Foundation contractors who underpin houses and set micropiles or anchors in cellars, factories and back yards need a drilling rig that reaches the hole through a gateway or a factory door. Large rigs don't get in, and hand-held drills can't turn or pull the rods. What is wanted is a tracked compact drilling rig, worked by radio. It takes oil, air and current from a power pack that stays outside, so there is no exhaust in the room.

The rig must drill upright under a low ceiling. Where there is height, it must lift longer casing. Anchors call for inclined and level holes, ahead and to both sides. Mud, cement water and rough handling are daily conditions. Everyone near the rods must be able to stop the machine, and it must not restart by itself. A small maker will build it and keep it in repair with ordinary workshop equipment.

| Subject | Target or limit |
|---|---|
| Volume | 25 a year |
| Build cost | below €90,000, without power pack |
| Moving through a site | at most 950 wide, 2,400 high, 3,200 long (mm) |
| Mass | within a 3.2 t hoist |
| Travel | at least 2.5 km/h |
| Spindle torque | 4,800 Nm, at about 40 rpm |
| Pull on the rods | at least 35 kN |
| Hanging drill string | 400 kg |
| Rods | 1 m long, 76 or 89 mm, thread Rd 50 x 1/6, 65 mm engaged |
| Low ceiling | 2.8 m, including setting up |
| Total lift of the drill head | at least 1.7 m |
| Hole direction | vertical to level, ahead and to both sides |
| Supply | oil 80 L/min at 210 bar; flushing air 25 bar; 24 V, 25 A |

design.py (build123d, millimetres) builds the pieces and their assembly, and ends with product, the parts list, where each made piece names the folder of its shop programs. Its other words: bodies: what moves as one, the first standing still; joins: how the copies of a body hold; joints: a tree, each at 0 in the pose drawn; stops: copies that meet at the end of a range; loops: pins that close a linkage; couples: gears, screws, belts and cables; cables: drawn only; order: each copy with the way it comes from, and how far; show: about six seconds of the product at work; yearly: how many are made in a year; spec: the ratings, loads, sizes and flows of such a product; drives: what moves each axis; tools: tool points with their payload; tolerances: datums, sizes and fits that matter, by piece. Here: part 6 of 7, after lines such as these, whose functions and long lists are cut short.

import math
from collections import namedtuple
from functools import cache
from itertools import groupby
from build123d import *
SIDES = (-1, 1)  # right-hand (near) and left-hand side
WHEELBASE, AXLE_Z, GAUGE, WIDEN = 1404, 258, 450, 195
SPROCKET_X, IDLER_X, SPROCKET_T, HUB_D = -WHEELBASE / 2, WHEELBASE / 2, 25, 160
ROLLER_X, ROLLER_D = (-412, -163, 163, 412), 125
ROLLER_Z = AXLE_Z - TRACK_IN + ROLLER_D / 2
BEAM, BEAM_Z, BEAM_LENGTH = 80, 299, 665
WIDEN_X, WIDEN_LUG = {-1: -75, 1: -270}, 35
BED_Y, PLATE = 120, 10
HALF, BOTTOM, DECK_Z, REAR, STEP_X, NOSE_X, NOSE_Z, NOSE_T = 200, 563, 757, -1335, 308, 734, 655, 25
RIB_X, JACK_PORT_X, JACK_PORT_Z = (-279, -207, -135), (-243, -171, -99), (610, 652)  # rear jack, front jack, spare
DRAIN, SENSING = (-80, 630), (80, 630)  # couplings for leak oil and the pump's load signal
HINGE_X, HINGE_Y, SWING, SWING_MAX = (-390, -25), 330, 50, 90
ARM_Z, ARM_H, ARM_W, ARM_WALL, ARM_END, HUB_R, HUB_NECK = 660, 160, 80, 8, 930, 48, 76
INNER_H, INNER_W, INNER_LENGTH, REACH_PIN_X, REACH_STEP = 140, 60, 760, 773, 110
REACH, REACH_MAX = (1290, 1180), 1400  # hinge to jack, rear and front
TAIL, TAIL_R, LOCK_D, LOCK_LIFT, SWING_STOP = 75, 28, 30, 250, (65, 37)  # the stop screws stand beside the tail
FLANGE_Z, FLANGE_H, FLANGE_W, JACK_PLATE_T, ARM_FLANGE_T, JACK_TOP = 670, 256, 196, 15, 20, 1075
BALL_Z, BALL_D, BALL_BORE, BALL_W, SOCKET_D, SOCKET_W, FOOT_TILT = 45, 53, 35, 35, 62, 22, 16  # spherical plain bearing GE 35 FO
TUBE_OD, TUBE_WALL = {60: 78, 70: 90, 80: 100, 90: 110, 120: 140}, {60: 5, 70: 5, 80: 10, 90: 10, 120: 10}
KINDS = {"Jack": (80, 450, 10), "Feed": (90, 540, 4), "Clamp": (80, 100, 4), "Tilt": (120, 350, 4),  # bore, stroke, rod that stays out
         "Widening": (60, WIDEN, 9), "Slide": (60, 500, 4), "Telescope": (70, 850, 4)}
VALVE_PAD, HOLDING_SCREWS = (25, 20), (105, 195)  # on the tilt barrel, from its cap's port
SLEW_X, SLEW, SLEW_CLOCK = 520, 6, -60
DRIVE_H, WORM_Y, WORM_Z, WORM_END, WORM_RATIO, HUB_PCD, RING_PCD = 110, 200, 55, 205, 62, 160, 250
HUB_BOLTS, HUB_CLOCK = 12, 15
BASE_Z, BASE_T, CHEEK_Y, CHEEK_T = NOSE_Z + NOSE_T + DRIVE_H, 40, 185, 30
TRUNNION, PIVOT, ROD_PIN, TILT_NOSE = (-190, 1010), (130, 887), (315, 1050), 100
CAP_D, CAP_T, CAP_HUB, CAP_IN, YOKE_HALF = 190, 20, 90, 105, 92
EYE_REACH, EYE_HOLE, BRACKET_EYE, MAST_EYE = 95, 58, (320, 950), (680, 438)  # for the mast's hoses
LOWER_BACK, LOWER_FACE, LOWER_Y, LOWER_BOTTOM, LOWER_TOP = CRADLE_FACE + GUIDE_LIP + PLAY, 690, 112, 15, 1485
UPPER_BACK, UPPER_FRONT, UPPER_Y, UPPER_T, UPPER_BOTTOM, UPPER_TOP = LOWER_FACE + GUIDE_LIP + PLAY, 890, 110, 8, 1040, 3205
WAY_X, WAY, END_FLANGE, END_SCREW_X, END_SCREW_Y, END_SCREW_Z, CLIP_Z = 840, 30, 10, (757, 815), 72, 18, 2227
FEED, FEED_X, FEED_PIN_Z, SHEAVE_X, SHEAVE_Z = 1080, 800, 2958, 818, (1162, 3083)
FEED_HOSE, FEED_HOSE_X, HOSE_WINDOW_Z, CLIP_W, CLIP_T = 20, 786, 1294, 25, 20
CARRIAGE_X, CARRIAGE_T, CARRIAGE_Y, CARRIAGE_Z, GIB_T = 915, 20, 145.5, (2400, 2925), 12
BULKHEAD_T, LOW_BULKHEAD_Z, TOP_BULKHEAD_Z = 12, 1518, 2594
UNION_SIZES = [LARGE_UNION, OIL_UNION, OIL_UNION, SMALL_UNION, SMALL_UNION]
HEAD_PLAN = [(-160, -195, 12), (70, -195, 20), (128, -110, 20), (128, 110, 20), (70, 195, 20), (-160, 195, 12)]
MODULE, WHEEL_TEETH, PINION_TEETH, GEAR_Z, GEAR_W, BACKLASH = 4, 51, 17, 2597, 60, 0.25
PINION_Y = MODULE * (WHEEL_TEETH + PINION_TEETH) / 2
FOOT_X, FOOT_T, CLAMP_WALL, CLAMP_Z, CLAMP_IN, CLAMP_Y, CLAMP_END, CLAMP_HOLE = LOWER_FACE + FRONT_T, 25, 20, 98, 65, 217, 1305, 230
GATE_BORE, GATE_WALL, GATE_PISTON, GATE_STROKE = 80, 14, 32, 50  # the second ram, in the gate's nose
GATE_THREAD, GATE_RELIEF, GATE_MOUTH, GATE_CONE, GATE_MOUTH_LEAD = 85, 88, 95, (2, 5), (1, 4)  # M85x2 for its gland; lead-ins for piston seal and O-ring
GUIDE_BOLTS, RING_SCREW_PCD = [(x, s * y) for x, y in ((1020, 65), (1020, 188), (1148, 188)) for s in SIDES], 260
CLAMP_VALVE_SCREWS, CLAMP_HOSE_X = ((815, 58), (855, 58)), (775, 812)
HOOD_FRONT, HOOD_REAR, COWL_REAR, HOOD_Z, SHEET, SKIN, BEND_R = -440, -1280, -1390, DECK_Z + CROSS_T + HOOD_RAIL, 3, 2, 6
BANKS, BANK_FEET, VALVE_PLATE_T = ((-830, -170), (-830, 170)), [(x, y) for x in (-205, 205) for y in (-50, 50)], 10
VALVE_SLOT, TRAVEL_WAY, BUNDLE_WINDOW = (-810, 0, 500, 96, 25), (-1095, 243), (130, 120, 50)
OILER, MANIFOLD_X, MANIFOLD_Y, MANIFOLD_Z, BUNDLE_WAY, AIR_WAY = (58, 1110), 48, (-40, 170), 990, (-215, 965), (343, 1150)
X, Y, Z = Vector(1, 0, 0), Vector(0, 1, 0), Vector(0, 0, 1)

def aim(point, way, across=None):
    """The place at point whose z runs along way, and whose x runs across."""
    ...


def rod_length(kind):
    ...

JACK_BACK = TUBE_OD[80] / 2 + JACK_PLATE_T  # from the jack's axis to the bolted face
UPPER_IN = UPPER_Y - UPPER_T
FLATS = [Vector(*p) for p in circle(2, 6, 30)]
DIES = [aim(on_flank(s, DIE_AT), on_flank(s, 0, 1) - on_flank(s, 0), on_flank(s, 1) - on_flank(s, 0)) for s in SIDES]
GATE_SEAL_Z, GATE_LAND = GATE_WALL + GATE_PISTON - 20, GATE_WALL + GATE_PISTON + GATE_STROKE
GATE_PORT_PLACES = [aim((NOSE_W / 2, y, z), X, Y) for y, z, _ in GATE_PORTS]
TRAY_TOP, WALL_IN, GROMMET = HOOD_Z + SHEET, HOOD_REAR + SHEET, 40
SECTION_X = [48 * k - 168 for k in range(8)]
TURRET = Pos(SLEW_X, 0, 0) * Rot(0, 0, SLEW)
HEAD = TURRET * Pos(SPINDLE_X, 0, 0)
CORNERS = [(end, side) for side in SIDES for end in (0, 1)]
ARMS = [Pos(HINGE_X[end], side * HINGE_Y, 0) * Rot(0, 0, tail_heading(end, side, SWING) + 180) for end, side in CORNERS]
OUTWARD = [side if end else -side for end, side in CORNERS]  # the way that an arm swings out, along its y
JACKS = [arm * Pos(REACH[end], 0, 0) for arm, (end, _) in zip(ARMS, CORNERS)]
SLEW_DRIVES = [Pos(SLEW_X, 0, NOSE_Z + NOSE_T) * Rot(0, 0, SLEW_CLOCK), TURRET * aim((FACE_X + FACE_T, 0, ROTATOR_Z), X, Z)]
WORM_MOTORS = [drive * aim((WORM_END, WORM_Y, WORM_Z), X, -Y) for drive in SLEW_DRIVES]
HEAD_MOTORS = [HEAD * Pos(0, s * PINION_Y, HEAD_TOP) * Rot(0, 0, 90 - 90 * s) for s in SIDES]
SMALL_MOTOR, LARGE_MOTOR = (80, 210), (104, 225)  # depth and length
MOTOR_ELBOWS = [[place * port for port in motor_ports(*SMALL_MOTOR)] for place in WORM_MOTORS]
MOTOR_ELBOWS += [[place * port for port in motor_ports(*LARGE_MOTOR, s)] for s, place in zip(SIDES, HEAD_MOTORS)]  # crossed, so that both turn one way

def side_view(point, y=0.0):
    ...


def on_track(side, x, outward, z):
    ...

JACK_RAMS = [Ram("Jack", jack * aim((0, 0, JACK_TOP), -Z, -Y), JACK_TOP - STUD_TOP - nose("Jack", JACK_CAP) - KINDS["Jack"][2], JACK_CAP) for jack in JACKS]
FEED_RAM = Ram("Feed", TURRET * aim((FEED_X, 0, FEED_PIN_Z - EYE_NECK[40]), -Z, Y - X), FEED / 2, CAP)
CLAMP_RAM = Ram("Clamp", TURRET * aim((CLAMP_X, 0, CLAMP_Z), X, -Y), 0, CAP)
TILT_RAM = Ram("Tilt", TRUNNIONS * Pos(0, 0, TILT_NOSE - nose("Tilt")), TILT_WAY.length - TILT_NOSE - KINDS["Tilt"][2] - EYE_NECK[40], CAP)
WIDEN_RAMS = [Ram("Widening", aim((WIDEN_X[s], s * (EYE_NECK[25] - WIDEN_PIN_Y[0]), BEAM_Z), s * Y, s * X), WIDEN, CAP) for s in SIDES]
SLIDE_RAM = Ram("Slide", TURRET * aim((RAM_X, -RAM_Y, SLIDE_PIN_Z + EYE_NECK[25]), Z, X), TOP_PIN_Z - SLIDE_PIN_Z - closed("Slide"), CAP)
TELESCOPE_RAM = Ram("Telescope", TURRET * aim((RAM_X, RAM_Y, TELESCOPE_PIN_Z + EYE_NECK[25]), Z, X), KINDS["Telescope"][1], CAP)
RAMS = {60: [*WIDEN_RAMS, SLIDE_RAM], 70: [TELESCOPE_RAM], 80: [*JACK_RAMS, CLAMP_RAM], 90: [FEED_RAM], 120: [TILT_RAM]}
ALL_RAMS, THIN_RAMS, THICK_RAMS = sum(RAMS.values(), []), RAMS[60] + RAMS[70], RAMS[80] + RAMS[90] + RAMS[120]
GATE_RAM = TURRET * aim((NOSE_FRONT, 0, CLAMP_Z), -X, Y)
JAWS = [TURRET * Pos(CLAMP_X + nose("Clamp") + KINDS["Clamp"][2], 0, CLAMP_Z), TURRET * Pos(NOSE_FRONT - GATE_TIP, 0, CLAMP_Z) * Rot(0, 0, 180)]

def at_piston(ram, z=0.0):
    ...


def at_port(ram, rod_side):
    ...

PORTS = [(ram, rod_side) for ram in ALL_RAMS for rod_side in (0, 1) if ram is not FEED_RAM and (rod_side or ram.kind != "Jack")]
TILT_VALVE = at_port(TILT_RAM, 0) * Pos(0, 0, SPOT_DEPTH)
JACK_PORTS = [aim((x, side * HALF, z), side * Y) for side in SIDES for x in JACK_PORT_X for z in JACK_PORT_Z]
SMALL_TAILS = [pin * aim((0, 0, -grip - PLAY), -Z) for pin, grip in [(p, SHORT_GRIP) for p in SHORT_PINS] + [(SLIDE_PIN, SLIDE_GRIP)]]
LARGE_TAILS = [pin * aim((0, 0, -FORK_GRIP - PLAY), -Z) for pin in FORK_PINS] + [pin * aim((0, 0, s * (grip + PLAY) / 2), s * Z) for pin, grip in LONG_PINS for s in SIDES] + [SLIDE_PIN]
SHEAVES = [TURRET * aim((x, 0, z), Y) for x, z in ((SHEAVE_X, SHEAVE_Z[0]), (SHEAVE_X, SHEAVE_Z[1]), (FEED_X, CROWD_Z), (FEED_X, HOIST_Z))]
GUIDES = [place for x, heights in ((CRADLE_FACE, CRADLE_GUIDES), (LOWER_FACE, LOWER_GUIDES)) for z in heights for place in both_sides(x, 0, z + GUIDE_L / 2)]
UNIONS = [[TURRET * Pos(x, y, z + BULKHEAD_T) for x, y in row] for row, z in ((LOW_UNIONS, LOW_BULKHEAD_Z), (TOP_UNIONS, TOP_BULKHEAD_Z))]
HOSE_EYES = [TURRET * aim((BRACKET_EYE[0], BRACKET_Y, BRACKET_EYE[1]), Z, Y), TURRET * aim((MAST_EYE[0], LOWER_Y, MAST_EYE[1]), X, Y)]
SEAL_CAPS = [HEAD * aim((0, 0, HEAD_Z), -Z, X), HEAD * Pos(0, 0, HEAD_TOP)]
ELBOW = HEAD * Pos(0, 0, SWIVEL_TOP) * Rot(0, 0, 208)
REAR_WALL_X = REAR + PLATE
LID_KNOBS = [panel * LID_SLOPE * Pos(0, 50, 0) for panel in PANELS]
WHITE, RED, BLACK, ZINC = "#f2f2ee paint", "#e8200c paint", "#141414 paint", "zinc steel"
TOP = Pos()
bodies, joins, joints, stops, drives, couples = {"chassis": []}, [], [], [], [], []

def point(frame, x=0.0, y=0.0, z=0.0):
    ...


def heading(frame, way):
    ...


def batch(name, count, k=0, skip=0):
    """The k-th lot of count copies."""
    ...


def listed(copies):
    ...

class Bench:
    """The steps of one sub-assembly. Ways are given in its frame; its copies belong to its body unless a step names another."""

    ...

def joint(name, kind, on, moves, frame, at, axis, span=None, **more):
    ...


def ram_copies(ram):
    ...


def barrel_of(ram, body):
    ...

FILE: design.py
def cylinder(ram, barrel, moving, banjos=True):
    """Fills a welded barrel: rod with piston, then the gland; rod ends on the two small bores."""
    c, length = ram_copies(ram), rod_length(ram.kind)
    rod = Bench(barrel.name + " rod", moving, c["Piston"], ram.place).put(c["Piston seal"], in_place="opened").put(c["Ring"], Z, 20).put(c["Rod"], Z, 30).put(c["Bolt"], -Z, 70)
    gland = Bench(barrel.name + " gland", barrel.body, c["Gland"], ram.place).put([c["Back-up ring"], c["Gland ring"]], in_place="opened").put([c["Rod seal"], c["Wiper"]], in_place="opened")
    barrel.add(rod, Z, length + 60 - ram.out).add(gland, Z, ram.out + 120)
    if KINDS[ram.kind][0] < 80:
        barrel.put(f"Rod end 25-{2 * c['n'] - 1}", -Z, 40).put(f"Rod end 25-{2 * c['n']}", Z, 40, moving)
    return barrel.put(c["Banjos"], X, 20) if banjos else barrel


def stroke(name, on, moves, ram, way=1, newtons=None, speed=None, **more):
    """The slide that a cylinder makes, between cap and gland; way -1 if the barrel moves."""
    c = ram_copies(ram)
    ends = (-ram.out, KINDS[ram.kind][1] - ram.out)
    joint(name, "slide", on, moves, at_piston(ram), (0, 0, 0), way * Z, list(ends), **more)
    stops.extend({"joint": name, "at": at, "between": [c["Piston"], c[other]]} for at, other in zip(ends, ("Cap", "Gland")))
    if newtons:
        drives.append({"joint": name, "by": [c["Barrel"], c["Rod"]], "rated": newtons, "peak": round(newtons * 1.05), "speed": speed, "brake": True})


# Chassis
rig = Bench("rig", "chassis", "Floor-1")
rig.weld("Chassis side-1", -Y, "Floor-1").weld("Chassis side-2", Y, "Floor-1")
SIDE_PLATES = "Chassis side-1, Chassis side-2"
rig.weld("Rear wall-1, Step wall-1, Nose wall-1", Z, "Floor-1, " + SIDE_PLATES, 260).weld("Deck-1", Z, SIDE_PLATES).weld("Nose plate-1", Z, SIDE_PLATES, 150)
rig.weld("Lower cross plate-1", -Z, SIDE_PLATES).weld("Upper cross plate-1", Z, SIDE_PLATES)
BED_SIDES = ["Right bed side-1", "Left bed side-1"]
rig.weld(BED_SIDES, -Z, "Floor-1, Lower cross plate-1").weld(batch("Sleeve", 4), -Y, BED_SIDES, 420)
for k, s in enumerate(SIDES):
    for rib in batch("Chassis rib", 3, k):
        rig.weld(rib, s * Y, f"Chassis side-{k + 1}, Lower cross plate-1, Upper cross plate-1", 220)
    rig.weld(f"Hood rail-{k + 1}", Z, f"Chassis side-{k + 1}, Upper cross plate-1").weld(f"Bed rail-{k + 1}", s * Y, BED_SIDES[k], 300).weld(f"Rail cap-{k + 1}", X, f"Bed rail-{k + 1}")
    rig.weld(batch("Widening lug", 2, 2 * k), -s * Y, BED_SIDES[1 - k], 300)
for k, s in enumerate(SIDES):
    rig.put(f"Tie washer-{k + 1}", s * Y, 100).put(f"Tie bolt-{k + 1}", s * Y, 100).put(f"Tie nut-{k + 1}", -s * Y, 40).put(batch("Wall union", 6, k), s * Y, 220)
rig.put("Transport lock-1", -Y).put(batch("Lock screw", 2), -Y)
rig.put([f"{kind} coupling-1" for kind in ("Quick", "Return", "Air", "Drain", "Sensing")] + ["Supply socket-1"], -X, 80).put(batch("Coupling nut", 4) + batch("Small coupling nut", 2), X, 40)
for k, s in enumerate(SIDES):
    rig.put(batch("Stop bolt", 4, k), path=[25 * Z, s * 200 * Y])

# Track units
for k, (s, ram) in enumerate(zip(SIDES, WIDEN_RAMS)):
    rig.add(cylinder(ram, barrel_of(ram, "chassis"), ("right track", "left track")[k], banjos=False), s * Y, 500).put(ram_copies(ram)["Banjos"], s * X, 15).short_pin(2 * k, -Z)

for k, s in enumerate(SIDES):
    hand, n, out = ("right", "left")[k], k + 1, s * Y
    body, inner, outer = f"{hand} track", f"{hand.title()} inner plate-1", f"Outer plate-{n}"
    ram = WIDEN_RAMS[k]
    skirt = Bench(f"{hand} skirt", body, outer).weld(batch("Idler rail", 2, 2 * k + 1) + batch("Widening lug", 2, 2 * k + 1), -out, outer).weld(batch("Bolt guard", 4, k), out, outer)
    frame = Bench(f"{hand} track frame", body, inner).weld(batch("Idler rail", 2, 2 * k), out, inner).weld(f"Frame top-{n}", Z, inner).weld(f"Spring seat-{n}", -Z, f"{inner}, Frame top-{n}", 200)
    frame.weld(batch("Cross beam", 2, k), -out, inner, 220).add(skirt, out)
    joins.extend([outer, other, "weld"] for other in [f"Frame top-{n}", f"Spring seat-{n}", *batch("Cross beam", 2, k)])
    frame.weld(f"Frame end-{n}", -X, [inner, outer, f"Frame top-{n}"]).weld(f"Drive plate-{n}", -X, inner).weld(batch("Drive rib", 2, k), -X, [f"Drive plate-{n}", f"Frame end-{n}"])
    idler = Bench(f"{hand} idler", f"{hand} idler", f"Idler-{n}").bearing(k, f"Idler-{n}", body)
    yoke = Bench(f"{hand} yoke", body, f"Yoke back-{n}").weld(batch("Yoke arm", 2, k), X, f"Yoke back-{n}")
    for i, t in enumerate(SIDES):
        yoke.weld(f"Yoke shoe-{2 * k + i + 1}", t * out, f"Yoke arm-{2 * k + i + 1}")
    yoke.put(f"Tensioner-{n}", -X).put(f"Yoke bolt-{n}", X, 240)
    frame.add(yoke.add(idler, X, 220).fork_pin(k, out), X, 620).put(f"Tensioner bolt-{n}", path=[-42 * X, -130 * Z])
    frame.put(f"Travel motor-{n}, Travel hub-{n}", out, 320, [body, f"{hand} sprocket"]).put(batch("Drive bolt", 6, k), -out)
    frame.put(f"Sprocket-{n}", out, 160, f"{hand} sprocket").put(batch("Sprocket bolt", 6, k), out, 140, f"{hand} sprocket")
    for i, x in enumerate(ROLLER_X):
        frame.put(f"Roller shaft-{4 * k + i + 1}, Roller-{4 * k + i + 1}", -Z, 160, [body, f"{hand} roller {i + 1}"])
        joint(f"{hand} roller {i + 1}", "hinge", body, f"{hand} roller {i + 1}", TOP, on_track(s, x, 0, ROLLER_Z), Y)
    for i, t in enumerate(SIDES):
        frame.put(batch("Roller washer", 4, 2 * k + i), t * out, 20).put(batch("Roller bolt", 4, 2 * k + i), t * out)
    frame.put(f"Access cover-{n}", out, 20).put(batch("Cover screw", 2, k), out, 30)
    rig.add(frame, out, 560).short_pin(2 * k + 1, -Z, body=body).put(f"Track-{n}", in_place="wound", body=body)  # levered on with the tensioner slack
    stroke(f"{hand} widening", "chassis", body, ram, newtons=18000, speed=40)
    joint(f"{hand} sprocket", "hinge", body, f"{hand} sprocket", TOP, on_track(s, SPROCKET_X, 0, AXLE_Z), Y)
    joint(f"{hand} idler", "hinge", body, f"{hand} idler", TOP, on_track(s, IDLER_X, 0, AXLE_Z), Y)
    couples.append({"follows": f"{hand} idler", "drive": f"{hand} sprocket", "between": [f"Idler-{n}", f"Sprocket-{n}"], "belt": f"Track-{n}"})
    drives.append({"joint": f"{hand} sprocket", "by": [f"Travel motor-{n}", f"Travel hub-{n}"], "rated": 1800, "peak": 2000, "speed": 324, "brake": True})

# Outriggers and jacks. Folded they are 860 wide; with the stop screws undone and the beams drawn out, the rig is as narrow as its tracks
CORNER_NAMES = [f"{('right', 'left')[side > 0]} {('rear', 'front')[end]}" for end, side in CORNERS]
for k, (name, (end, side)) in enumerate(zip(CORNER_NAMES, CORNERS)):
    n, frame, ram, hub, tube_copy = k + 1, ARMS[k], JACK_RAMS[k], f"Arm hub-{k + 1}", f"Arm tube-{k + 1}"
    arm = Bench(f"{name} arm", f"{name} arm", hub, frame).weld(tube_copy, X, hub).weld(f"Hub plate-{2 * k + 1}", -Z, [hub, tube_copy]).weld(f"Hub plate-{2 * k + 2}", Z, [hub, tube_copy])
    arm.weld(f"Arm collar-{n}", X, tube_copy).weld(f"Lifting lug-{n}", Z, tube_copy).put(f"Hinge bush-{2 * k + 1}", -Z, press=hub).put(f"Hinge bush-{2 * k + 2}", Z, press=hub)
    arm.put(f"Wear button-{2 * k + 1}", path=[10 * Z, 100 * X], press=tube_copy)
    jack = barrel_of(ram, f"{name} beam").weld(f"Jack plate-{n}", Y, f"Jack barrel-{n}")
    for i, t in enumerate(SIDES):
        jack.weld(batch("Jack gusset", 2, 2 * k + i), t * X, f"Jack barrel-{n}, Jack plate-{n}", 90)
    cylinder(ram, jack, f"{name} foot").put(f"Check valve-{n}", -Z).put(batch("Valve screw", 2, k), -Z)
    joins.append([f"Foot socket-{n}", f"Foot-{n}", "press"])
    foot = Bench(f"{name} foot", f"{name} foot", f"Foot stud-{n}").put(f"Foot ball-{n}, Foot socket-{n}", -Z, 50, [f"{name} foot", f"{name} pad"])
    foot.put(f"Small end washer-{len(SMALL_TAILS) + n}", -Z, 10).put(f"Foot bolt-{n}", -Z, 30).put(f"Foot-{n}", -Z, 70, f"{name} pad")
    foot.put(f"Foot circlip-{n}", Z, 90, f"{name} pad", snap=f"Foot-{n}")
    jack.add(foot, Z, 40)
    beam = Bench(f"{name} beam", f"{name} beam", f"Inner tube-{n}", frame).weld(f"Arm flange-{n}", X, f"Inner tube-{n}").add(jack, X)
    beam.put(batch("Jack washer", 6, k), X, 120).put(batch("Jack bolt", 6, k), X, 120).put(batch("Jack nut", 6, k), -X, 30)
    beam.put(f"Wear button-{2 * k + 2}", Z, 20, press=f"Inner tube-{n}")
    rig.frame = frame
    rig.add(arm, X, 260).long_pin(k, f"Hinge pin-{n}", Z)
    rig.put(f"Swing pin-{n}", Z, LOCK_LIFT, f"{name} swing pin").add(beam, X, 700).put(f"Reach pin-{n}", OUTWARD[k] * Y, 120, f"{name} reach pin").put(f"Reach stop-{n}", -Z, 30, f"{name} arm")
    joint(f"{name} swing pin", "slide", "chassis", f"{name} swing pin", frame, (-TAIL, 0, DECK_Z), Z, [0, LOCK_LIFT], loose=True)
    home = ARM_END + ARM_FLANGE_T + JACK_BACK - REACH[end]
    joint(f"{name} swing", "hinge", "chassis", f"{name} arm", frame, (0, 0, ARM_Z), OUTWARD[k] * Z, [-SWING, SWING_MAX - SWING],
          after={f"{name} swing pin": LOCK_LIFT, f"{name} jack": -ram.out, f"{name} reach pin": 105, f"{name} reach": REACH_MAX - 3 * REACH_STEP - REACH[end]})
    stops.extend({"joint": f"{name} swing", "at": at, "between": [f"Hub plate-{2 * k + 1}", bolt]} for at, bolt in zip((-SWING, SWING_MAX - SWING), batch("Stop bolt", 2, k)))
    joint(f"{name} reach pin", "slide", f"{name} arm", f"{name} reach pin", frame, (REACH_PIN_X, 0, ARM_Z), OUTWARD[k] * Y, [0, 105], loose=True)
    joint(f"{name} reach", "slide", f"{name} arm", f"{name} beam", frame, (ARM_END, 0, ARM_Z), X, [home, REACH_MAX - REACH[end]], after={f"{name} reach pin": 105})
    stops.append({"joint": f"{name} reach", "at": home, "between": [f"Arm flange-{n}", tube_copy]})
    stops.append({"joint": f"{name} reach", "at": REACH_MAX - REACH[end], "between": [f"Inner tube-{n}", f"Reach stop-{n}"]})
    joint(f"{name} pad", "ball", f"{name} foot", f"{name} pad", JACKS[k], (0, 0, BALL_Z), Z, [-FOOT_TILT, FOOT_TILT], slack=True, after={f"{name} jack": -ram.out})
    stroke(f"{name} jack", f"{name} beam", f"{name} foot", ram, newtons=60000, speed=50)


def slew_drive(bench, k, name, fixed, turning, span, **more):
    """Bolts down a slew drive with its motor; 700 Nm through the worm, which passes 35 percent, gives 15 kNm. Its encoder tells the controller where the range ends."""
    n, worm = k + 1, f"{name} worm"
    unit = Bench(f"{name} drive", fixed, frame=WORM_MOTORS[k]).put(f"Slew housing-{n}, Slew ring-{n}, Worm-{n}", body=[fixed, turning, worm])
    unit.put(f"Worm motor-{n}, Worm motor shaft-{n}", Z, 70, [fixed, worm]).put(batch("Motor bolt", 2, k), Z, 220).put(batch("Motor elbow", 2, k), Y, 30)
    bench.frame = SLEW_DRIVES[k]
    bench.add(unit, Z).put(batch("Hub washer", HUB_BOLTS, k), Z, 40, fixed).put(batch("Hub bolt", HUB_BOLTS, k), Z, 150, fixed)
    bench.frame = TURRET
    joint(name, "hinge", fixed, turning, SLEW_DRIVES[k], (0, 0, WORM_Z), Z, span, **more)
    joint(worm, "hinge", fixed, worm, WORM_MOTORS[k], (0, 0, -WORM_END), Z)
    couples.append({"follows": worm, "drive": name, "ratio": WORM_RATIO, "between": [f"Worm-{n}", f"Slew ring-{n}"], "unit": True})
    drives.append({"joint": name, "by": [f"Worm motor-{n}", f"Worm motor shaft-{n}"], "rated": 15000, "peak": 15200, "speed": 6, "brake": True})  # the worm locks itself


# Turret, tilt and cradle
slew_drive(rig, 0, "slew", "chassis", "turret", [-90 - SLEW, 90 - SLEW], after={"telescope": -KINDS["Telescope"][1], "tilt rod": -320})  # upright, the mast clears the tracks to about 30 degrees
turret = Bench("turret", "turret", "Turret base-1", TURRET).weld(batch("Turret cheek", 2), Z, "Turret base-1").weld("Pivot boss-1", -Y, "Turret cheek-1").weld("Pivot boss-2", Y, "Turret cheek-2")
rig.add(turret, Z).put(batch("Turret bolt", 8), Z, 320, "turret")
tilt = barrel_of(TILT_RAM, "tilt barrel").weld("Trunnion ring-1", Z, "Tilt barrel-1", 140).weld("Valve pad-1", X, "Tilt barrel-1")
rig.add(cylinder(TILT_RAM, tilt, "tilt rod").put("Holding valve-1", X, 30).put(batch("Holding valve screw", 2), X).put("Rod end 40-1", Z, 60, "tilt rod"), Z, 250)
bracket = Bench("tilt bracket", "tilt bracket", "Bracket face-1", TURRET).weld(batch("Bracket lug", 2), -X, "Bracket face-1").weld(batch("Bracket side", 2), -X, "Bracket face-1")
bracket.weld("Hose eye-1", Y, "Bracket side-2")
for k, s in enumerate(SIDES):
    cap = Bench(f"trunnion cap {k + 1}", "turret", f"Trunnion cap-{k + 1}", TURRET).put(f"Bush-{k + 3}", -s * Y, press=f"Trunnion cap-{k + 1}")
    cap.put(f"Grease nipple-{k + 1}", s * Y, 20)
    rig.add(cap, s * Y, 160).put(batch("Trunnion screw", 9, k), s * Y, 60, "turret")
    bracket.put(f"Bush-{k + 1}", s * Y, press=f"Bracket side-{k + 1}")
rig.add(bracket, X, 260).put(batch("Tilt shim", 2), Z, 140, "turret").long_pin(4, "Tilt pin-1", Y, body="turret").long_pin(5, "Rod pin-1", Y, body="tilt bracket")
joint("tilt", "hinge", "turret", "tilt bracket", TURRET, side_view(PIVOT), -Y, [-5, 90])
joint("tilt barrel", "hinge", "turret", "tilt barrel", TURRET, side_view(TRUNNION), -Y)
stroke("tilt rod", "tilt barrel", "tilt rod", TILT_RAM, 1, 108000, 20, after={"telescope": -KINDS["Telescope"][1]})
stops.extend({"joint": "tilt", "at": at, "between": ["Piston 120-1", end]} for at, end in ((-5, "Gland 120-1"), (90, "Cap 120-1")))
slew_drive(rig, 1, "rotation", "tilt bracket", "cradle", [-90, 90])
cradle = Bench("cradle", "cradle", "Cradle plate-1", TURRET).weld(batch("Cradle bar", 2), X, "Cradle plate-1")
for lug in batch("Cradle lug", 4):
    cradle.weld(lug, X, "Cradle plate-1")
cradle.weld("Low bulkhead-1", -Y, "Cradle plate-1").weld("Bulkhead rib-1", -Z, "Low bulkhead-1")
cradle.put(batch("Guide shim", 6), X).put(batch("Guide bar", 6), X).put(batch("Guide screw", 24), X, 80)
for k, s in enumerate(SIDES):
    cradle.put(batch("Small nipple", 6)[k::2], s * Y, 20)
UNION_COPIES = [[[f"Large union{part}-{k + 1}", *batch(f"Oil union{part}", 2, k), *batch(f"Small union{part}", 2, k)] for part in ("", " nut")] for k in (0, 1)]
cradle.put(UNION_COPIES[0][0], Z, 160).put(UNION_COPIES[0][1], -Z, 140)
rig.add(cradle, X).put(batch("Cradle bolt", 8), X, 150, "cradle")

# Lower mast
lower = Bench("lower mast", "lower mast", "Lower back-1", TURRET).weld(batch("Mast lug", 4), X, "Lower back-1").weld(batch("Lower side", 2), X, "Lower back-1", 120)
for k in (0, 1):
    lower.weld(f"Foot doubler-{k + 1}", X, f"Lower side-{k + 1}, Lower back-1", 130)
lower.weld("Lower front-1", X, batch("Lower side", 2) + batch("Foot doubler", 2)).weld("Foot plate-1", X, "Lower front-1").weld(batch("Front rib", 4), X, "Lower front-1")
for k, s in enumerate(SIDES):
    lower.weld(batch("Guide pad", 8)[k::2] + [f"Foot boss-{k + 1}"], s * Y, f"Lower side-{k + 1}")
    for i, pad in enumerate((0, 1, 3)):
        lower.weld(batch("Guide rib", 6, i)[k::2], s * Y, f"Lower side-{k + 1}, Guide pad-{2 * pad + k + 1}", 80)
lower.weld("Hose eye-2", Y, "Lower side-2").put(batch("Guide shim", 8, 0, 6), X).put(batch("Guide bar", 8, 0, 6), X).put(batch("Guide screw", 32, 0, 24), X, 80)
for k, s in enumerate(SIDES):
    lower.put(batch("Small nipple", 8, 0, 6)[k::2], s * Y, 20)
lower.add(cylinder(SLIDE_RAM, barrel_of(SLIDE_RAM, "lower mast"), "cradle"), Z, 760)
lower.put("Slide pin-1", -Y, 110).large_end(len(LARGE_TAILS) - 1, -Y).put("Small end washer-7", path=[20 * Y, 720 * Z]).put("Pin screw-7", Y, 180)
lower.add(cylinder(TELESCOPE_RAM, barrel_of(TELESCOPE_RAM, "lower mast").weld("Steady-1", Y, "Telescope barrel-1"), "upper mast"), Z, 1160).put(batch("Steady screw", 2), Y)
lower.put("Short pin-5", Y, 130).put("Small end washer-5", -Y, 180).put("Pin screw-5", -Y, 200)
lower.put("Trip switch-1, Trip head-1", -Y, 80).put(batch("Switch screw", 2), -Y, 70).put("Eye bolt-1", -Y, 80)
rig.add(lower, -Z, 2200).put("Top pin-1", -Y, 180, "cradle").put("Keeper-1", -Y, 30, "cradle").put(batch("Keeper screw", 2), -Y, 40, "cradle")
stroke("slide", "cradle", "lower mast", SLIDE_RAM, -1, 30000, 50)
stroke("telescope", "lower mast", "upper mast", TELESCOPE_RAM, 1, 73000, 80)  # 39 kN at the spindle takes 64 kN, with the guides' friction

# Upper mast and feed
UPPER_SIDES = "Right upper side-1, Left upper side-1"
upper = Bench("upper mast", "upper mast", "Upper back-1", TURRET)
for k, (s, wall) in enumerate(zip(SIDES, listed(UPPER_SIDES))):
    upper.add(Bench(wall[:-2].lower(), "upper mast", wall, TURRET).weld(f"Fork rail-{k + 1}", -s * Y, wall), X)
    joins.append([wall, "Upper back-1", "weld"])
upper.weld("Upper front-1", X, UPPER_SIDES).weld(batch("Lift lug", 2), -X, "Upper back-1").weld(batch("Feed stop", 4), X, "Upper front-1")
upper.weld("Way-1", -Y, "Right upper side-1").weld("Way-2", Y, "Left upper side-1")
SHEAVE_NAMES = ["bottom sheave", "top sheave", "crowd sheave", "hoist sheave"]
SHEAVE_COPIES = batch("End sheave", 2) + batch("Block sheave", 2)
sheaves = [Bench(name, name, copy, TURRET).bearing(k + 2, copy, ("upper mast", "sheave block")[k // 2]) for k, (name, copy) in enumerate(zip(SHEAVE_NAMES, SHEAVE_COPIES))]
fork = Bench("sheave fork", "sheave block", "Fork base-1", TURRET).weld("Fork cheek-1", -Y, "Fork base-1").weld("Fork cheek-2", Y, "Fork base-1")
for k, s in enumerate(SIDES):
    fork.put(f"Fork shoe-{k + 1}", s * Y).put(batch("Shoe sleeve", 2, k), s * Y).put(batch("Shoe screw", 2, k), s * Y)
feed = cylinder(FEED_RAM, barrel_of(FEED_RAM, "upper mast").weld("Cap eye-1", -Z, "Cap 90-1"), "sheave block")
feed.frame = TURRET
feed.put("Fork stud-1", -Z, 40, "sheave block").add(fork, -Z, 60).add(sheaves[3], X).fork_pin(6, -Y, "sheave block").add(sheaves[2], X).fork_pin(5, -Y, "sheave block")
for k, s in enumerate(SIDES):
    n, cheeks = k + 1, batch(("Bottom cheek", "Top cheek")[k], 2)
    pack = Bench(("bottom", "top")[k] + " end", "upper mast", f"End cap-{n}", TURRET).weld(cheeks, -s * Z, f"End cap-{n}").weld(f"Anchor bar-{n}", X, cheeks)
    anchor = Bench(f"chain anchor {n}", "upper mast", ("Crowd anchor-1", "Hoist anchor-1")[k], TURRET).put(f"Anchor lock nut-{n}", s * Z, 90)
    pack.add(anchor, -s * Z, 110).put(f"Anchor nut-{n}", path=[s * 35 * Z, 80 * X]).add(sheaves[k], X).fork_pin(2 + k, -Y)
    if k:
        pack.add(feed, -X, 200).put(batch("Eye spacer", 2), -X, 100).fork_pin(4, -Y)
    pack.put(batch("End shim", 2, k), -s * Z, 40)  # they go in with the cap, stuck on with grease
    upper.add(pack, s * Z, 1850 if k else 380)
    for i, way in enumerate((-Y, Y, X)):
        upper.put(batch("End screw", 2, 3 * k + i), way, 50)
for k, s in enumerate(SIDES):
    upper.put(f"Hose clip-{k + 1}", path=[-120 * Z, -s * 44 * Y, -160 * X]).put(batch("Clip screw", 2, k), s * Y, 40)
rig.add(upper, Z, 1450).put("Short pin-6", Y, 130, "upper mast").put("Small end washer-6", -Y, 180, "upper mast").put("Pin screw-6", -Y, 200, "upper mast")
joint("feed", "slide", "upper mast", "carriage", TURRET, (WAY_X, 0, sum(CARRIAGE_Z) / 2), Z, [-FEED, 0])
stroke("feed rod", "upper mast", "sheave block", FEED_RAM)
couples.append({"follows": "feed rod", "drive": "feed", "ratio": 0.5, "cable": True})
stops.extend({"joint": "feed", "at": at, "between": ["Carriage plate-1", stop]} for at, stop in ((-FEED, "Feed stop-1"), (0, "Feed stop-3")))
# At its port relief's 175 bar the cylinder puts 55.6 kN in the chain, which breaks at 3.5 times that; 39 kN at the spindle takes 49 kN
drives.append({"joint": "feed", "by": ["Feed barrel-1", "Feed rod-1"], "rated": 54000, "peak": 55600, "speed": 300, "brake": True})  # hoisting, and held by a valve; it crowds with 38 kN
for k, name in enumerate(SHEAVE_NAMES):
    joint(name, "hinge", "upper mast" if k < 2 else "sheave block", name, SHEAVES[k], (0, 0, 0), Z)

# Carriage and head
carriage = Bench("carriage", "carriage", "Carriage plate-1", TURRET).weld("Shelf-1", X, "Carriage plate-1")
carriage.weld(batch("Lower gusset", 2) + batch("Upper gusset", 2), X, "Carriage plate-1, Shelf-1", 240)
carriage.put(batch("Chain block", 2), -X).put(batch("Block screw", 8), X).put("Chain pin-1", Y, 90).put("Chain pin-2", -Y, 90)
for n in (1, 2):
    carriage.put(f"Chain clip-{n}", -X, 20, snap=f"Chain pin-{n}")
rig.add(carriage, X)
for k, s in enumerate(SIDES):
    gib = Bench(f"gib {k + 1}", "carriage", f"Gib plate-{k + 1}", TURRET).put(f"Back slide bar-{k + 1}, Front slide bar-{k + 1}", -s * Y).put(batch("Bar washer", 5, k), s * Y)
    gib.put(batch("Bar bolt", 5, k), s * Y).put(batch("Small nipple", 4, k, len(GUIDES)), -X, 20)
    rig.add(gib, s * Y, 120).put(batch("Gib screw", 4, k), s * Y, 70, "carriage")
spindle = Bench("spindle", "spindle", "Spindle-1", HEAD).put("Key-1", X, 30).put("Gear wheel-1", Z, 180, press="Spindle-1").put("Wheel spacer-1", Z, 120)  # shrunk on hot
spindle.put("Bearing cone-1", -Z, 160, press="Spindle-1").put("Bearing cone-2", Z, 110, press="Spindle-1").put("Wash pipe-1", Z, 40, press="Spindle-1")
seal_caps = [Bench(f"seal cap {k + 1}", "carriage", f"Seal cap-{k + 1}", SEAL_CAPS[k]).put(f"Shaft seal-{k + 1}", -Z, 30, press=f"Seal cap-{k + 1}") for k in (0, 1)]
head = Bench("head", "carriage", "Head housing-1", HEAD).put(batch("Needle bearing", 2) + batch("Dowel", 4), Z, 120, press="Head housing-1").add(seal_caps[0], -Z, 40).put(batch("Seal cap screw", 6), -Z, 45)
cover = Bench("head cover", "carriage", "Head cover-1", HEAD).put(batch("Needle bearing", 2, 1), Z, 40, press="Head cover-1")
head.put(batch("Thrust ring", 2), Z, 100).put("Bearing cup-1", Z, 120).add(spindle, Z, 260).put(batch("Pinion", 2), Z, 130, ["right pinion", "left pinion"]).add(cover, Z, 120).put(batch("Head screw", 8), Z, 60)
head.put("Head nipple-1, Relief plug-1", Z, 30).put("Bearing cup-2", Z, 110).put("Bearing shim-1", Z, 90).add(seal_caps[1], Z, 90)
head.add(Bench("swivel", "carriage", "Swivel-1", HEAD).put(batch("Swivel seal", 2), in_place="opened").put("Small nipple-23", FLATS[5], 20), Z, 80).put(batch("Swivel screw", 6), Z, 300)
for k, s in enumerate(SIDES):
    name = ("right pinion", "left pinion")[k]
    head.put(f"Head motor-{k + 1}, Head motor shaft-{k + 1}", Z, 300, ["carriage", name]).put(batch("Motor bolt", 2, k + 2), Z, 260).put(batch("Motor elbow", 2, k + 2), s * Y, 40)
    joint(name, "hinge", "carriage", name, HEAD, (0, s * PINION_Y, GEAR_Z), Z)
    couples.append({"follows": name, "drive": "spindle", "ratio": -WHEEL_TEETH / PINION_TEETH, "between": [f"Pinion-{k + 1}", "Gear wheel-1"]})
head.put("Nose ring-1", in_place="opened", body="spindle").put("Rod adapter-1", -Z, 120, "spindle").put("Hose elbow-1", Z, 40).put("Head valve-1", X).put(batch("Head valve screw", 2), X, 80)
for screw, out in zip(batch("Dog screw", 3), FLATS[::2]):
    head.put(screw, out, 45, "spindle")
rig.add(head, X, 320).put(batch("Shelf bolt", 4), -Z, 180, "carriage")
hanger = Bench("hanger", "carriage", "Hanger-1", TURRET).weld("Top bulkhead-1", -Y, "Hanger-1").weld("Bulkhead rib-2", -Z, "Top bulkhead-1")
rig.add(hanger, -Y, 120).put(batch("Hanger screw", 3), -Y, 160, "carriage")
rig.put(UNION_COPIES[1][0], Z, 160, "carriage").put(UNION_COPIES[1][1], -Z, 140, "carriage")
joint("spindle", "hinge", "carriage", "spindle", HEAD, (0, 0, GEAR_Z), Z)
drives.append({"joint": "spindle", "by": ["Head motor-1", "Head motor shaft-1"], "rated": 4800, "peak": 4800, "speed": 480, "brake": False})

# Clamp
DECKS = "Clamp bottom-1, Clamp top-1"
clamp = Bench("clamp", "lower mast", "Clamp bottom-1", TURRET).weld("Clamp back-1", -X, "Clamp bottom-1").weld(batch("Jaw guide", 2) + batch("Knuckle", 2), Z, "Clamp bottom-1")
clamp.weld("Clamp top-1", Z, ["Clamp back-1", *batch("Jaw guide", 2)]).weld(batch("Knuckle", 2, 1), X, "Clamp top-1", 100).weld("Ground ring-1", -Z, "Clamp bottom-1")
for k, s in enumerate(SIDES):
    clamp.weld(f"Jaw wall-{k + 1}", s * Y, DECKS, 120).weld(f"Clamp side-{k + 1}", s * Y, "Clamp back-1, " + DECKS).weld(f"Clamp rib-{k + 1}", s * Y, f"Clamp side-{k + 1}")
jaws = [Bench(f"jaw {k + 1}", body, f"Jaw-{k + 1}", JAWS[k]) for k, body in enumerate(("jaw", "gate jaw"))]
for k, jaw in enumerate(jaws):
    for n, die in enumerate(DIES, 2 * k + 1):
        jaw.put(f"Jaw die-{n}", Z).put(f"Die screw-{n}", Vector(heading(die, Z)), 26)
clamp.add(cylinder(CLAMP_RAM, barrel_of(CLAMP_RAM, "lower mast"), "jaw").put("Jaw stud-1", Z, 40, "jaw").add(jaws[0], Z, 40), X, 680).put("Clamp ram bolt-1", -X)
gate = Bench("gate", "lower mast", "Gate nose-1", GATE_RAM).weld("Gate-1", -X, "Gate nose-1").weld("Gate-2", X, "Gate nose-1")
gate.add(Bench("gate ram", "gate jaw", "Gate ram-1").put(f"Piston seal 80-{len(RAMS[80]) + 1}", in_place="opened"), Z, 120)
GATE_SEALS = [f"Back-up ring {GATE_MOUTH}-1", "Gate ring-1", f"Rod seal 50-{len(THICK_RAMS) + 1}", f"Wiper 50-{len(THICK_RAMS) + 1}"]
gate.add(Bench("gate gland", "lower mast", "Gate gland-1").put(GATE_SEALS, in_place="opened"), Z, 80)
gate.add(jaws[1], Z, 40).put(batch("Banjo", 2, 0, len(PORTS)), X, 12)
clamp.add(gate, X, 220).put(batch("Gate pin", 2), Z, 170).put(batch("Gate knob", 2), Z, 30)
for k, plate in enumerate(("Rear guide plate-1", "Front guide plate-1")):
    clamp.add(Bench(f"guide plate {k + 1}", "lower mast", plate, TURRET).put(f"Guide ring-{k + 1}", Z).put(batch("Ring screw", 2, k), Z, 30), Z, 60)
clamp.put(batch("Guide plate bolt", len(GUIDE_BOLTS)), Z, 40)
for n in (1, 2):
    clamp.add(Bench(f"handle {n}", "lower mast", f"Handle stud-{n}", TURRET).weld(f"Handle-{n}", Z, f"Handle stud-{n}"), Z, 50)
clamp.put("Clamp valve-1", -Y).put(batch("Clamp valve screw", 2), -Y)
rig.add(clamp, X).put(batch("Clamp bolt", 4), -X, 70, "lower mast")
stroke("clamp", "lower mast", "jaw", CLAMP_RAM, 1, 95000, 40)
joint("gate clamp", "slide", "lower mast", "gate jaw", GATE_RAM, (0, 0, GATE_SEAL_Z), Z, [0, GATE_STROKE])
stops.extend({"joint": "gate clamp", "at": at, "between": ["Gate ram-1", end]} for at, end in ((0, "Gate nose-1"), (GATE_STROKE, "Gate gland-1")))
drives.append({"joint": "gate clamp", "by": ["Gate nose-1", "Gate ram-1"], "rated": 95000, "peak": 99750, "speed": 40, "brake": True})  # held by the clamp valve

# Hood
hood = Bench("hood", "chassis", "Tray-1").weld(batch("Valve plate", 2), Z, "Tray-1", 120).weld("Hood back-1", Z, "Tray-1", 120)
for k, (hoop, seams) in enumerate((("Cowl-1", ["Tray-1", "Hood back-1"]), ("Front hoop-1", ["Tray-1"]))):
    studded = Bench(hoop[:-2].lower(), "chassis", hoop).put(batch("Clinch nut", 3, 3 * k), Y, 20, press=hoop).put(batch("Clinch nut", 3, 3 * k + 1), -Y, 20, press=hoop)
    hood.add(studded.put(batch("Clinch nut", 3 + k, 0, 9 * k + 6), -Z, 20, press=hoop), Z, 500)
    joins.extend([hoop, other, "weld"] for other in seams)
hood.weld("Hood front-1", X, "Tray-1, Front hoop-1")
hood.put("Aerial-1", Z, 30).put("Aerial nut-1", -Z, 30).put("Edge trim-1, Front trim-1, Grommet-1, Grommet-2, Grommet-3", in_place="opened")
hood.put("Screen-1", -X, 150).put(batch("Unit screw", 2, 4), path=[120 * X, 450 * Z]).put("Stop button-1, Reset button-1", -X, 160).put("Panel nut-1, Panel nut-3", X, 50)
box = Bench("board box", "chassis", "Board box-1").put("Stop board-1", X).put(batch("Board screw", 4), X).put("Box lid-1", X, 20).put(batch("Box screw", 4), X, 30)
hood.add(box, X, 80).put("Controller-1, Receiver-1, Safety relay-1", X, 80).put(batch("Unit screw", 8), -X, 140)
hood.put("Oiler-1", X).put("Air manifold-1, Valve lever-1", X, 140, ["chassis", "air lever"]).put(batch("Wall screw", 3, 0, 2), path=[-150 * X, 450 * Z])
joint("air valve", "hinge", "chassis", "air lever", TOP, (HOOD_FRONT + MANIFOLD_X + 16, *AIR_WAY), -X, [0, 90], holds_by=["Air manifold-1", "Valve lever-1"])
rig.frame = TOP
rig.add(hood, Z, 300).put(batch("Hood screw", 4), Z, 40).put("Pressure filter-1", Z, 560).put(batch("Wall screw", 2), -Z, 40).put(batch("Valve bank", 2), Z, 560).put(batch("Bank screw", 8), Z, 160)
for k, s in enumerate(SIDES):
    lid = Bench(f"lid {k + 1}", "chassis", f"Lid-{k + 1}", LID_KNOBS[k]).put(f"Pane-{k + 1}", Z, 20, glue=f"Lid-{k + 1}").put(f"Lid knob-{k + 1}", Z, 30).put(f"Lid knob nut-{k + 1}", -Z, 30)
    rig.put(f"Door-{k + 1}", s * Y).put(batch("Panel screw", 4, k), s * Y, 30).add(lid, s * Y + Z, 120)
rig.put("Panel screw-9, Panel screw-11", -Y, 30).put("Panel screw-13, Panel screw-14", Y, 30)
rig.add(Bench("ridge", "chassis", "Ridge-1").put("Beacon-1", Z, 40).put("Panel nut-2", -Z, 30), Z, 60)
rig.put([f"Panel screw-{n}" for n in (10, 12, 15, 16, 17)] + batch("Star knob", 2), Z, 40)

# ---------------------------------------------------------------- hoses, chains and leads
# Oil:  80 L/min at 210 bar from the power pack, by the pressure coupling and filter to two valve banks, which share pressure, tank and load-sensing lines. Their 16 sections
#       work both tracks, both widening cylinders, four jacks, slew, tilt, rotation, slide, telescope, feed, head and clamp. Oil pressure lifts the travel brakes.
#       Port reliefs: 120 bar for widening, jacks and tilt, 175 for feed, slew and rotation, 200 for the rest; the head's is then turned down to give 4,800 Nm at the spindle. The head's hoses have a bore of 16, the feed's of 12: 7 m/s.
#       The cases of both travel motors and both head motors drain by their own coupling, free of back pressure.
# Air:  25 bar for flushing, by the claw coupling, ball valve and oiler, through both hose bundles to the swivel.
# 24 V: 25 A from the power pack, by the supply socket to the stop board; fuses 15 A and 2 A. One rail; with ten coils on, the load is 12 A.
#       stop button, trip wire switch,  two NC contacts of each, in two channels of the safety relay, which finds a       4 x 0.75 mm2 each
#       radio's stop relay              short between them or a welded contact
#       reset button                    monitored input of the safety relay: nothing restarts until it is pressed         2 x 0.75 mm2
#       safety relay                    supply through the 2 A fuse; its contacts feed the valves' rail                   2 x 0.75 and 2 x 2.5 mm2
#       controller                      supply from the stop board; outputs from the valves' rail, 9.2 A                  2 x 2.5 mm2 each
#       two dump valves                 on the valves' rail, 0.8 A each: with no current, all oil goes to the tank        2 x 0.75 mm2 each
#       32 valve coils, 0.8 A           PWM outputs of the controller, one loom to each bank                              18 x 0.75 mm2
#       head valve 1.2 A, beacon 0.13 A switched outputs of the controller                                                2 x 0.75 mm2
#       pressure sensor                 4-20 mA input of the controller                                                   2 x 0.5 mm2
#       receiver, screen, two encoders  supply and CAN from the controller, 0.9 A                                         4 x 0.5 mm2
#       aerial                          to the receiver                                                                   coaxial
cables = []
HOSE, LEAD, GUARD = "#1c1c1e rubber", "#3a3d40 plastic", "#1a1a1c plastic"


def way(body, frame, *points):
    """Points of a hose on one body; a fourth item is the direction there."""
    return [(body, Vector(point(frame, *p[:3])), Vector(heading(frame, p[3])) if len(p) > 3 else None) for p in points]


def leave(body, place, z=0.0):
    return way(body, place, (0, 0, z, Z))


def enter(body, place, z=0.0):
    return way(body, place, (0, 0, z, -Z))


def directions(path):
    """Where none is given, a hose runs on the circle through its neighbours."""
    points = [p for _, p, _ in path]
    chords = [b - a for a, b in zip(points, points[1:])]
    return [given or (a * b.length ** 2 + b * a.length ** 2).normalized() for (_, _, given), a, b in zip(path, chords[:1] + chords, chords + chords[-1:])]


def beside(path, across, up=0.0, normal=Y):
    """The same way for one hose of several."""
    return [(body, p + normal * across + t.cross(normal) * up, t) for (body, p, _), t in zip(path, directions(path))]


def lay(d, *legs, finish=HOSE):
    path = sum(legs, [])
    cables.append({"d": d, "finish": finish, "through": [[body, tuple(p), tuple(t)] for (body, p, _), t in zip(path, directions(path))]})


def stretches(path, step):
    """The runs of a way that lie on one body, each with points that are step apart."""
    for body, run in groupby([(body, p, t) for (body, p, _), t in zip(path, directions(path))], key=lambda knot: knot[0]):
        run = list(run)
        if len(run) > 1:
            line = Wire([Edge.make_bezier(p, p + u * (q - p).length * 0.36, q - v * (q - p).length * 0.36, q) for (_, p, u), (_, q, v) in zip(run, run[1:])])
            count = round(line.length / step)
            run = [(body, line @ (k / count), line % (k / count)) for k in range(count + 1)]
        yield run


def guarded(d, path):
    """Lays a spiral guard, and returns the way of the hoses inside it."""
    cord = d // 8
    for run in stretches(path, d / 16):
        if len(run) > 1:
            lay(cord, [(body, p + t.cross(Y).normalized().rotate(Axis((0, 0, 0), t), 60 * k) * (d / 2 - 1), None) for k, (body, p, t) in enumerate(run)], finish=GUARD)
    path = sum(stretches(path, 150), [])
    lay(d, path, finish=GUARD)
    return path


def fixed(*points):
    return way("chassis", TOP, *points)


def banjo(place, angle=0, ring=22):
    """Where the hose leaves a banjo's ring; the angle turns it from the port's x."""
    return place * Rot(0, 0, angle) * aim((ring / 2, 0, (ring - 2) / 2), X)

SLEW_OUTLETS, ROTATION_OUTLETS, *MOTOR_OUTLETS = [[place * aim((58, 0, 24), X) for place in pair] for pair in MOTOR_ELBOWS]
DRAIN_END = fixed((REAR_WALL_X + 30, *DRAIN, X), (-1215, DRAIN[0] + 50, 660), (-1160, 0, 760, Z))
PORT_Z, BANK_END = TRAY_TOP + VALVE_PLATE_T + 143, BANKS[0][0] - 192


def section(side, n, k):
    """From port k of a valve section, over the bank's edge and down through the tray."""
    x, y = BANKS[0][0] + SECTION_X[n] + 12 * (2 * k - 1), side * (BANKS[1][1] - 40 * k)
    return fixed((x - 12 * (2 * k - 1), y, PORT_Z, Z), (x, (y + side * 25) / 2, PORT_Z + (abs(y) - 25) / 2, -side * Y), (x, side * 25, PORT_Z, -Z), (x, side * 25, HOOD_Z - 20, -Z))


# Tracks, widening and jacks
for i, s in enumerate(SIDES):
    x, y = TRAVEL_WAY[0], s * TRAVEL_WAY[1]
    drop = guarded(32, fixed((x, y, TRAY_TOP, -Z), (x + 12, y, 650), (x + 50, y, 540)))
    lay(8, DRAIN_END, fixed((-1140, s * 40, 900), (x - 15, s * 190, 935)), beside(fixed((x, y, 880, -Z)) + drop, 0, -11),
        way(("right track", "left track")[i], TOP, (-915, s * 205, 405), (-770, s * 175, AXLE_Z + 10), (SPROCKET_X + 26, s * (GAUGE - 195), AXLE_Z, s * Y)))
    for k, t in enumerate(SIDES):
        lay(14, section(s, 0, k)[:1], fixed((x + 48, s * (206 - 16 * k), PORT_Z + 60, (-1, s * 0.8, 0))), beside(fixed((x, y, PORT_Z, -Z)) + drop, 7 * s * -t),
            way(("right track", "left track")[i], TOP, (-940, s * 200, 380 + 22 * t), (-790, s * 170, AXLE_Z + 10 + 22 * t), (SPROCKET_X, s * (GAUGE - 195), AXLE_Z + 22 * t, s * Y)))
        port = WIDEN_X[s] + s * (TUBE_OD[60] / 2 + 10)
        lay(10, section(s, 1, k), fixed((-800, s * 70, 615 + 14 * k, X), (port - 110, s * (55 if k else -55), 615 + 14 * k), (port, s * (55 if k else -55), 480, -Z)),
            fixed((port, s * 105, BEAM_Z, s * Y)) * k, enter("chassis", banjo(at_port(WIDEN_RAMS[i], k), -90 if k else 180)))
for n, (name, (end, side)) in enumerate(zip(CORNER_NAMES, CORNERS)):
    for k, t in enumerate(SIDES):
        x, z, hang = JACK_PORT_X[end], JACK_PORT_Z[k], (110 + 6 * t) * OUTWARD[n]
        lay(10, section(side, 2 + end, k), fixed((-700, side * (95 + 30 * end), z + 25), (x - 110, side * (95 + 30 * end), z + 10), (x, side * (HALF - PLATE - 16), z, side * Y)))
        lay(12, leave("chassis", JACK_PORTS[3 * (side + 1) + 2 * end + k], 24), fixed((x, side * 370, z - 8)), way(f"{name} arm", ARMS[n], (270, hang * 1.4, 520), (600, hang, 440 + 40 * end)),
            way(f"{name} beam", JACKS[n], (-350, hang * 0.7, 335 + 150 * end), (-190, hang * 0.65, 520), (-138, hang * 0.55, 740), (-108, t * 20, 950), (-100, t * 16, JACK_TOP - 25, Z), (-60, t * 16, JACK_TOP + 15, X)))
        lay(16, way(f"{name} beam", JACKS[n], (-102, t * 17, JACK_TOP - 65, Z), (-100, t * 16, JACK_TOP - 25, Z), (-60, t * 16, JACK_TOP + 15, X)), finish=ZINC)
    lay(10, way(f"{name} beam", JACKS[n], (0, -44, JACK_TOP + 15, -Y), (0, -74, JACK_TOP - 17, -Z), (0, -62, JACK_TOP - 180, -Z)), enter(f"{name} beam", banjo(at_port(JACK_RAMS[n], 1), -90)), finish=RED)

# Slew, tilt and rotation; the rotator's hoses and lead hang in a wrapped loop under the turret
DUCT = fixed((-520, 0, 650), (-200, 0, 640), (300, 0, 613, X), (440, 0, 613, X))
ROTATOR_LOOP = guarded(38, fixed((560, -35, 560)) + way("turret", TURRET, (130, -60, 420), (285, -95, 265, X), (430, -95, 470, Z))
                       + way("tilt bracket", TURRET, (375, -70, 780), (300, -80, 900, (-0.3, 0, 1))))
for k, t in enumerate(SIDES):
    lay(10, section(1, 4, k), beside(DUCT, 90 + 6 * t), fixed((NOSE_X, 20 + 6 * t, 613, X), *[[(835, -60, 645)], [(805, -75, 640)]][k]),
        enter("chassis", SLEW_OUTLETS[k]))
    lay(10, section(-1, 4, k), beside(DUCT, 6 * t - 12), fixed((SLEW_X, 6 * t - 12, 700, Z)), way("turret", TURRET, (-50 + 10 * t, -60, 862), (-200, -130 + 8 * t, 875), (-350 + 15 * t, -135, 930)),
        way("tilt barrel", TILT_VALVE, (92, 141 + 18 * t, -30, Z), (30, 141 + 18 * t, 37, -X)))
    lay(10, section(-1, 5, k), beside(DUCT, 6 * t - 44), beside(ROTATOR_LOOP, 6 * t),
        way("tilt bracket", TURRET, (235 + 10 * t, -100, 1080), (260 + 12 * t, -140 + 10 * t, 1200), (335, -195 + 17 * t, 1272)), enter("tilt bracket", ROTATION_OUTLETS[k]))
lay(10, way("tilt barrel", TILT_VALVE, (0, HOLDING_SCREWS[0] - 55, 38, -Y)), enter("tilt barrel", banjo(at_port(TILT_RAM, 0), 90)), finish=ZINC)
lay(10, way("tilt barrel", TILT_VALVE, (0, HOLDING_SCREWS[1] + 55, 38, Y), (0, 398, 50, Y)), enter("tilt barrel", at_port(TILT_RAM, 1), 24), finish=ZINC)

# What works the mast hangs in a second loop, and goes round the far side. Between its two eyes, which slide and rotation bring 0.4 to 1.2 m apart, 1.5 m of it is free
MAST_LOOP = guarded(54, fixed((560, 40, 560)) + way("turret", TURRET, (130, 35, 420), (285, 45, 295, X), (390, 160, 470))
                    + way("tilt bracket", HOSE_EYES[0], (EYE_REACH, 0, -120, Z), (EYE_REACH, 0, 0, Z))
                    + way("cradle", TURRET, (400, 300, 1210), (490, 330, 1260, X), (575, 350, 1100, -Z)) + way("lower mast", TURRET, (480, 330, 600, -Z), (590, 235, MAST_EYE[1], (1, -0.4, 0))))
IN_LOOP = [(-15, 11), (-5, 16), (5, 16), (15, 11), (-8, -17), (8, -17), (-10, -2), (10, -2)]
through_window = lambda j: way("lower mast", TURRET, (648, LOWER_Y, 400 + 10 * j, -Y), (678, 55, 395 + 10 * j, -Y))
riser = lambda j, top: way("lower mast", TURRET, (680, 20 - 12 * j, 520, Z), (680, 20 - 12 * j, top, Z))
CLAMP_ELBOWS = [way("lower mast", TURRET, (780, -244, 140 + 14 * k, X), (x - 16 - 8 * k, -CLAMP_Y - 18, 140 + 14 * k, X), (x + 4 - 8 * k, -CLAMP_Y - 16, z + 49, -Z)) for k, (x, z) in enumerate(CLAMP_VALVE_SCREWS)]
MAST_ENDS = [through_window(2) + riser(3, 760) + enter("lower mast", banjo(at_port(SLIDE_RAM, 0), -90)),
             through_window(3) + riser(2, 1300) + enter("lower mast", banjo(at_port(SLIDE_RAM, 1), -90)),
             *[through_window(k) + way("lower mast", TURRET, (674, -45 - 12 * k, 300, -Z), (640, -LOWER_Y, 104 + 14 * k, -Y), (680, -240, 125 + 12 * k)) + elbow for k, elbow in enumerate(CLAMP_ELBOWS)],
             through_window(4)[:1] + enter("lower mast", banjo(at_port(TELESCOPE_RAM, 0), 0)),
             through_window(4) + riser(1, 1300) + enter("lower mast", banjo(at_port(TELESCOPE_RAM, 1), -90))]
# The feed's two go on from the mast's eye, and in at a side window; with the telescope in, their free metre stands out beside the mast as a loop, 250 above the clamp
MAST_ENDS += [way("lower mast", HOSE_EYES[1], (EYE_REACH + 11 * t, 0, 0, Z)) + way("lower mast", TURRET, (762, 200 + 11 * t, 560, Z))
              + way("upper mast", TURRET, (762, 178 + 11 * t, 1120, Z), (760, UPPER_Y - UPPER_T / 2, HOSE_WINDOW_Z + 17 * t, (0, -0.6, 0.8)), (765 + 21 * t, 84, 1440, Z), (765 + 21 * t, 84, 2050, Z),
                    *[(FEED_HOSE_X, UPPER_IN - FEED_HOSE / 2 + 1, CLIP_Z + dz, Z) for dz in (-CLIP_T, CLIP_T) if t > 0])
              + enter("upper mast", banjo(at_port(FEED_RAM, t < 0), 90, 26)) for t in SIDES]
for j, (mast_end, (across, up)) in enumerate(zip(MAST_ENDS, IN_LOOP)):
    lay(10 if j < 6 else FEED_HOSE, section(*((-1, 6), (1, 5), (1, 6), (1, 7))[j // 2], j % 2), beside(DUCT, 44 + across, up), beside(MAST_LOOP, across, up), mast_end)
for k, s in enumerate(SIDES):
    lay(12, CLAMP_ELBOWS[k], finish=ZINC)
    x, hole = CLAMP_VALVE_SCREWS[k][0] + (-55, 75)[k], CLAMP_HOSE_X[k]
    lay(8, way("lower mast", TURRET, (x, -CLAMP_Y - 16, 58, s * X), *[[(728, -262, 82), (750, -272, 135)], [(968, -240, 100, Z), (905, -262, 160, -X), (840, -262, 150)]][k],
                (hole, -CLAMP_Y, CLAMP_Z + 42, Y), (hole + 40, -135, 110)),
        enter("lower mast", banjo(at_port(CLAMP_RAM, k), -s * 90)))
    lay(8, way("lower mast", TURRET, (hole + 40, -135, 110), (hole + 20, -60, 154), (hole, 60, 154, Y), (hole, CLAMP_Y, CLAMP_Z + 42, Y), (900, 250, 75 + 12 * k, X), (1330, 262, 75 + 12 * k, X),
                (1450 - 18 * k, 215, 85 + 40 * k)), enter("lower mast", banjo(GATE_RAM * GATE_PORT_PLACES[k], -90 * k), 0))  # teed to the gate's ram, with slack to lay the gate aside

# Air and oil for the head: one wrapped bundle from the hood to the cradle, one from there to the carriage
FIRST_BUNDLE = guarded(76, fixed((-304, -260, 955), (70, -260, 826), (260, -260, 590), (460, -262, 425, X)) + way("turret", TURRET, (88, -300, 600, Z), (-67, -300, 1090))
                       + way("cradle", TURRET, (105, -300, 1530), (300, -297, 1709), (450, -295, 1746, X)))
SECOND_BUNDLE = guarded(76, way("cradle", TURRET, (545, -280, 1270, (0.3, 0, -0.95)))
                        + way("carriage", TURRET, (720, -292, 1130), (800, -292, 1128, X), (970, -292, 1222), (1078, -280, 1455), (1109, -265, 1699), (1058, -255, 1943), (991, -250, 2190), (981, -250, 2330, Z)))
STRAP_FROM = (TRUNNION[0], -CHEEK_Y - CHEEK_T - CAP_T - 12, TRUNNION[1], -Y)  # a rubber strap ties the first bundle to the trunnion cap
lay(10, way("turret", TURRET, STRAP_FROM, (-135, -300, 1035), (-72, -346, 1060, X), (-26, -300, 1062, Y), (-72, -254, 1060, -X), (-150, -272, 1045), (-150, -280, 1160)))
IN_BUNDLE, BUNDLE_HOSES = [(0, 17), (13, -16), (-13, -16), (27, 4), (-27, 4)], (38, 24, 24, 10, 10)
VALVE_FACE = HEAD * Pos(HEAD_PLAN[2][0], 0, 0)
HEAD_ENDS = [way("carriage", TURRET, (905, -205, 2900), (905, -150, 3040)) + enter("carriage", ELBOW * aim((50, 0, 120.5), (6, 0, 1)), 62),
             way("carriage", TURRET, (1075, -245, 2830), (1180, -275, 2890), (1295, -165, 2865)) + enter("carriage", VALVE_FACE * Pos(18, -45, 2734)),
             way("carriage", TURRET, (1090, -295, 2805), (1200, -295, 2825), (1320, -215, 2700)) + way("carriage", VALVE_FACE, (18, -72, 2636, Y)),
             way("carriage", TURRET, (1020, -130, 2870), (1100, 70, 2965)) + enter("carriage", HEAD_MOTORS[1], LARGE_MOTOR[1] + 16),
             way("carriage", TURRET, (1030, -235, 2870), (1115, -170, 2965)) + enter("carriage", HEAD_MOTORS[0], LARGE_MOTOR[1] + 16)]
for k, ((across, up), d, (_, _, reach)) in enumerate(zip(IN_BUNDLE, BUNDLE_HOSES, UNION_SIZES)):
    low, top = UNIONS[0][k], UNIONS[1][k]
    source = section(-1, 7, k % 2)[:1] if k < 3 else DRAIN_END + fixed((-1120, -10 * k, 1100))
    start = source + fixed((-560, -170 - 12 * k, 1100), (HOOD_FRONT, BUNDLE_WAY[0] + across, BUNDLE_WAY[1] + 15, X)) if k else fixed((HOOD_FRONT + MANIFOLD_X, -125, MANIFOLD_Z, -Y))
    lay(d, start, beside(FIRST_BUNDLE, across, up)[slice(-1) if k else slice(1, None)], enter("cradle", low, reach))
    lay(d, way("cradle", low, (0, 0, -BULKHEAD_T - reach, -Z)), beside(SECOND_BUNDLE, across, up)[not k:], way("carriage", top, (0, 0, -BULKHEAD_T - reach, Z)))
    lay(d, leave("carriage", top, reach), HEAD_ENDS[k])
lay(20, leave("carriage", MOTOR_OUTLETS[0][1]), way("carriage", HEAD, (160, -175, 2785, -Z)), way("carriage", VALVE_FACE, (18, -72, 2678, Y)))
lay(20, leave("carriage", MOTOR_OUTLETS[1][1]), way("carriage", HEAD, (150, 140, 2845)), enter("carriage", VALVE_FACE * Pos(18, 52, 2734)))
for s, outlets in zip(SIDES, MOTOR_OUTLETS):
    bend = way("carriage", HEAD, (-17, s * 214, 2590, -Z), (43, s * 214, 2526, X))
    lay(20, leave("carriage", outlets[0]), way("carriage", HEAD, (-17, s * 214, 2740, -Z)), bend[:1])
    lay(17, bend, finish=ZINC)
    lay(20, bend[1:], way("carriage", HEAD, (140, s * 165, 2560)), way("carriage", VALVE_FACE, (18, s * 72, 2595, -s * Y)))
    for top, bottom in ((2750, 2700), (2625, 2590)):  # ferrules
        lay(26, way("carriage", HEAD, (-17, s * 214, top), (-17, s * 214, bottom)), finish=ZINC)
lay(30, leave("carriage", VALVE_FACE * Pos(18, -45, 2734)), leave("carriage", VALVE_FACE * Pos(18, -45, 2734), 45), finish=ZINC)
AIR_LINE = Pos(HOOD_FRONT + MANIFOLD_X, 0, MANIFOLD_Z)
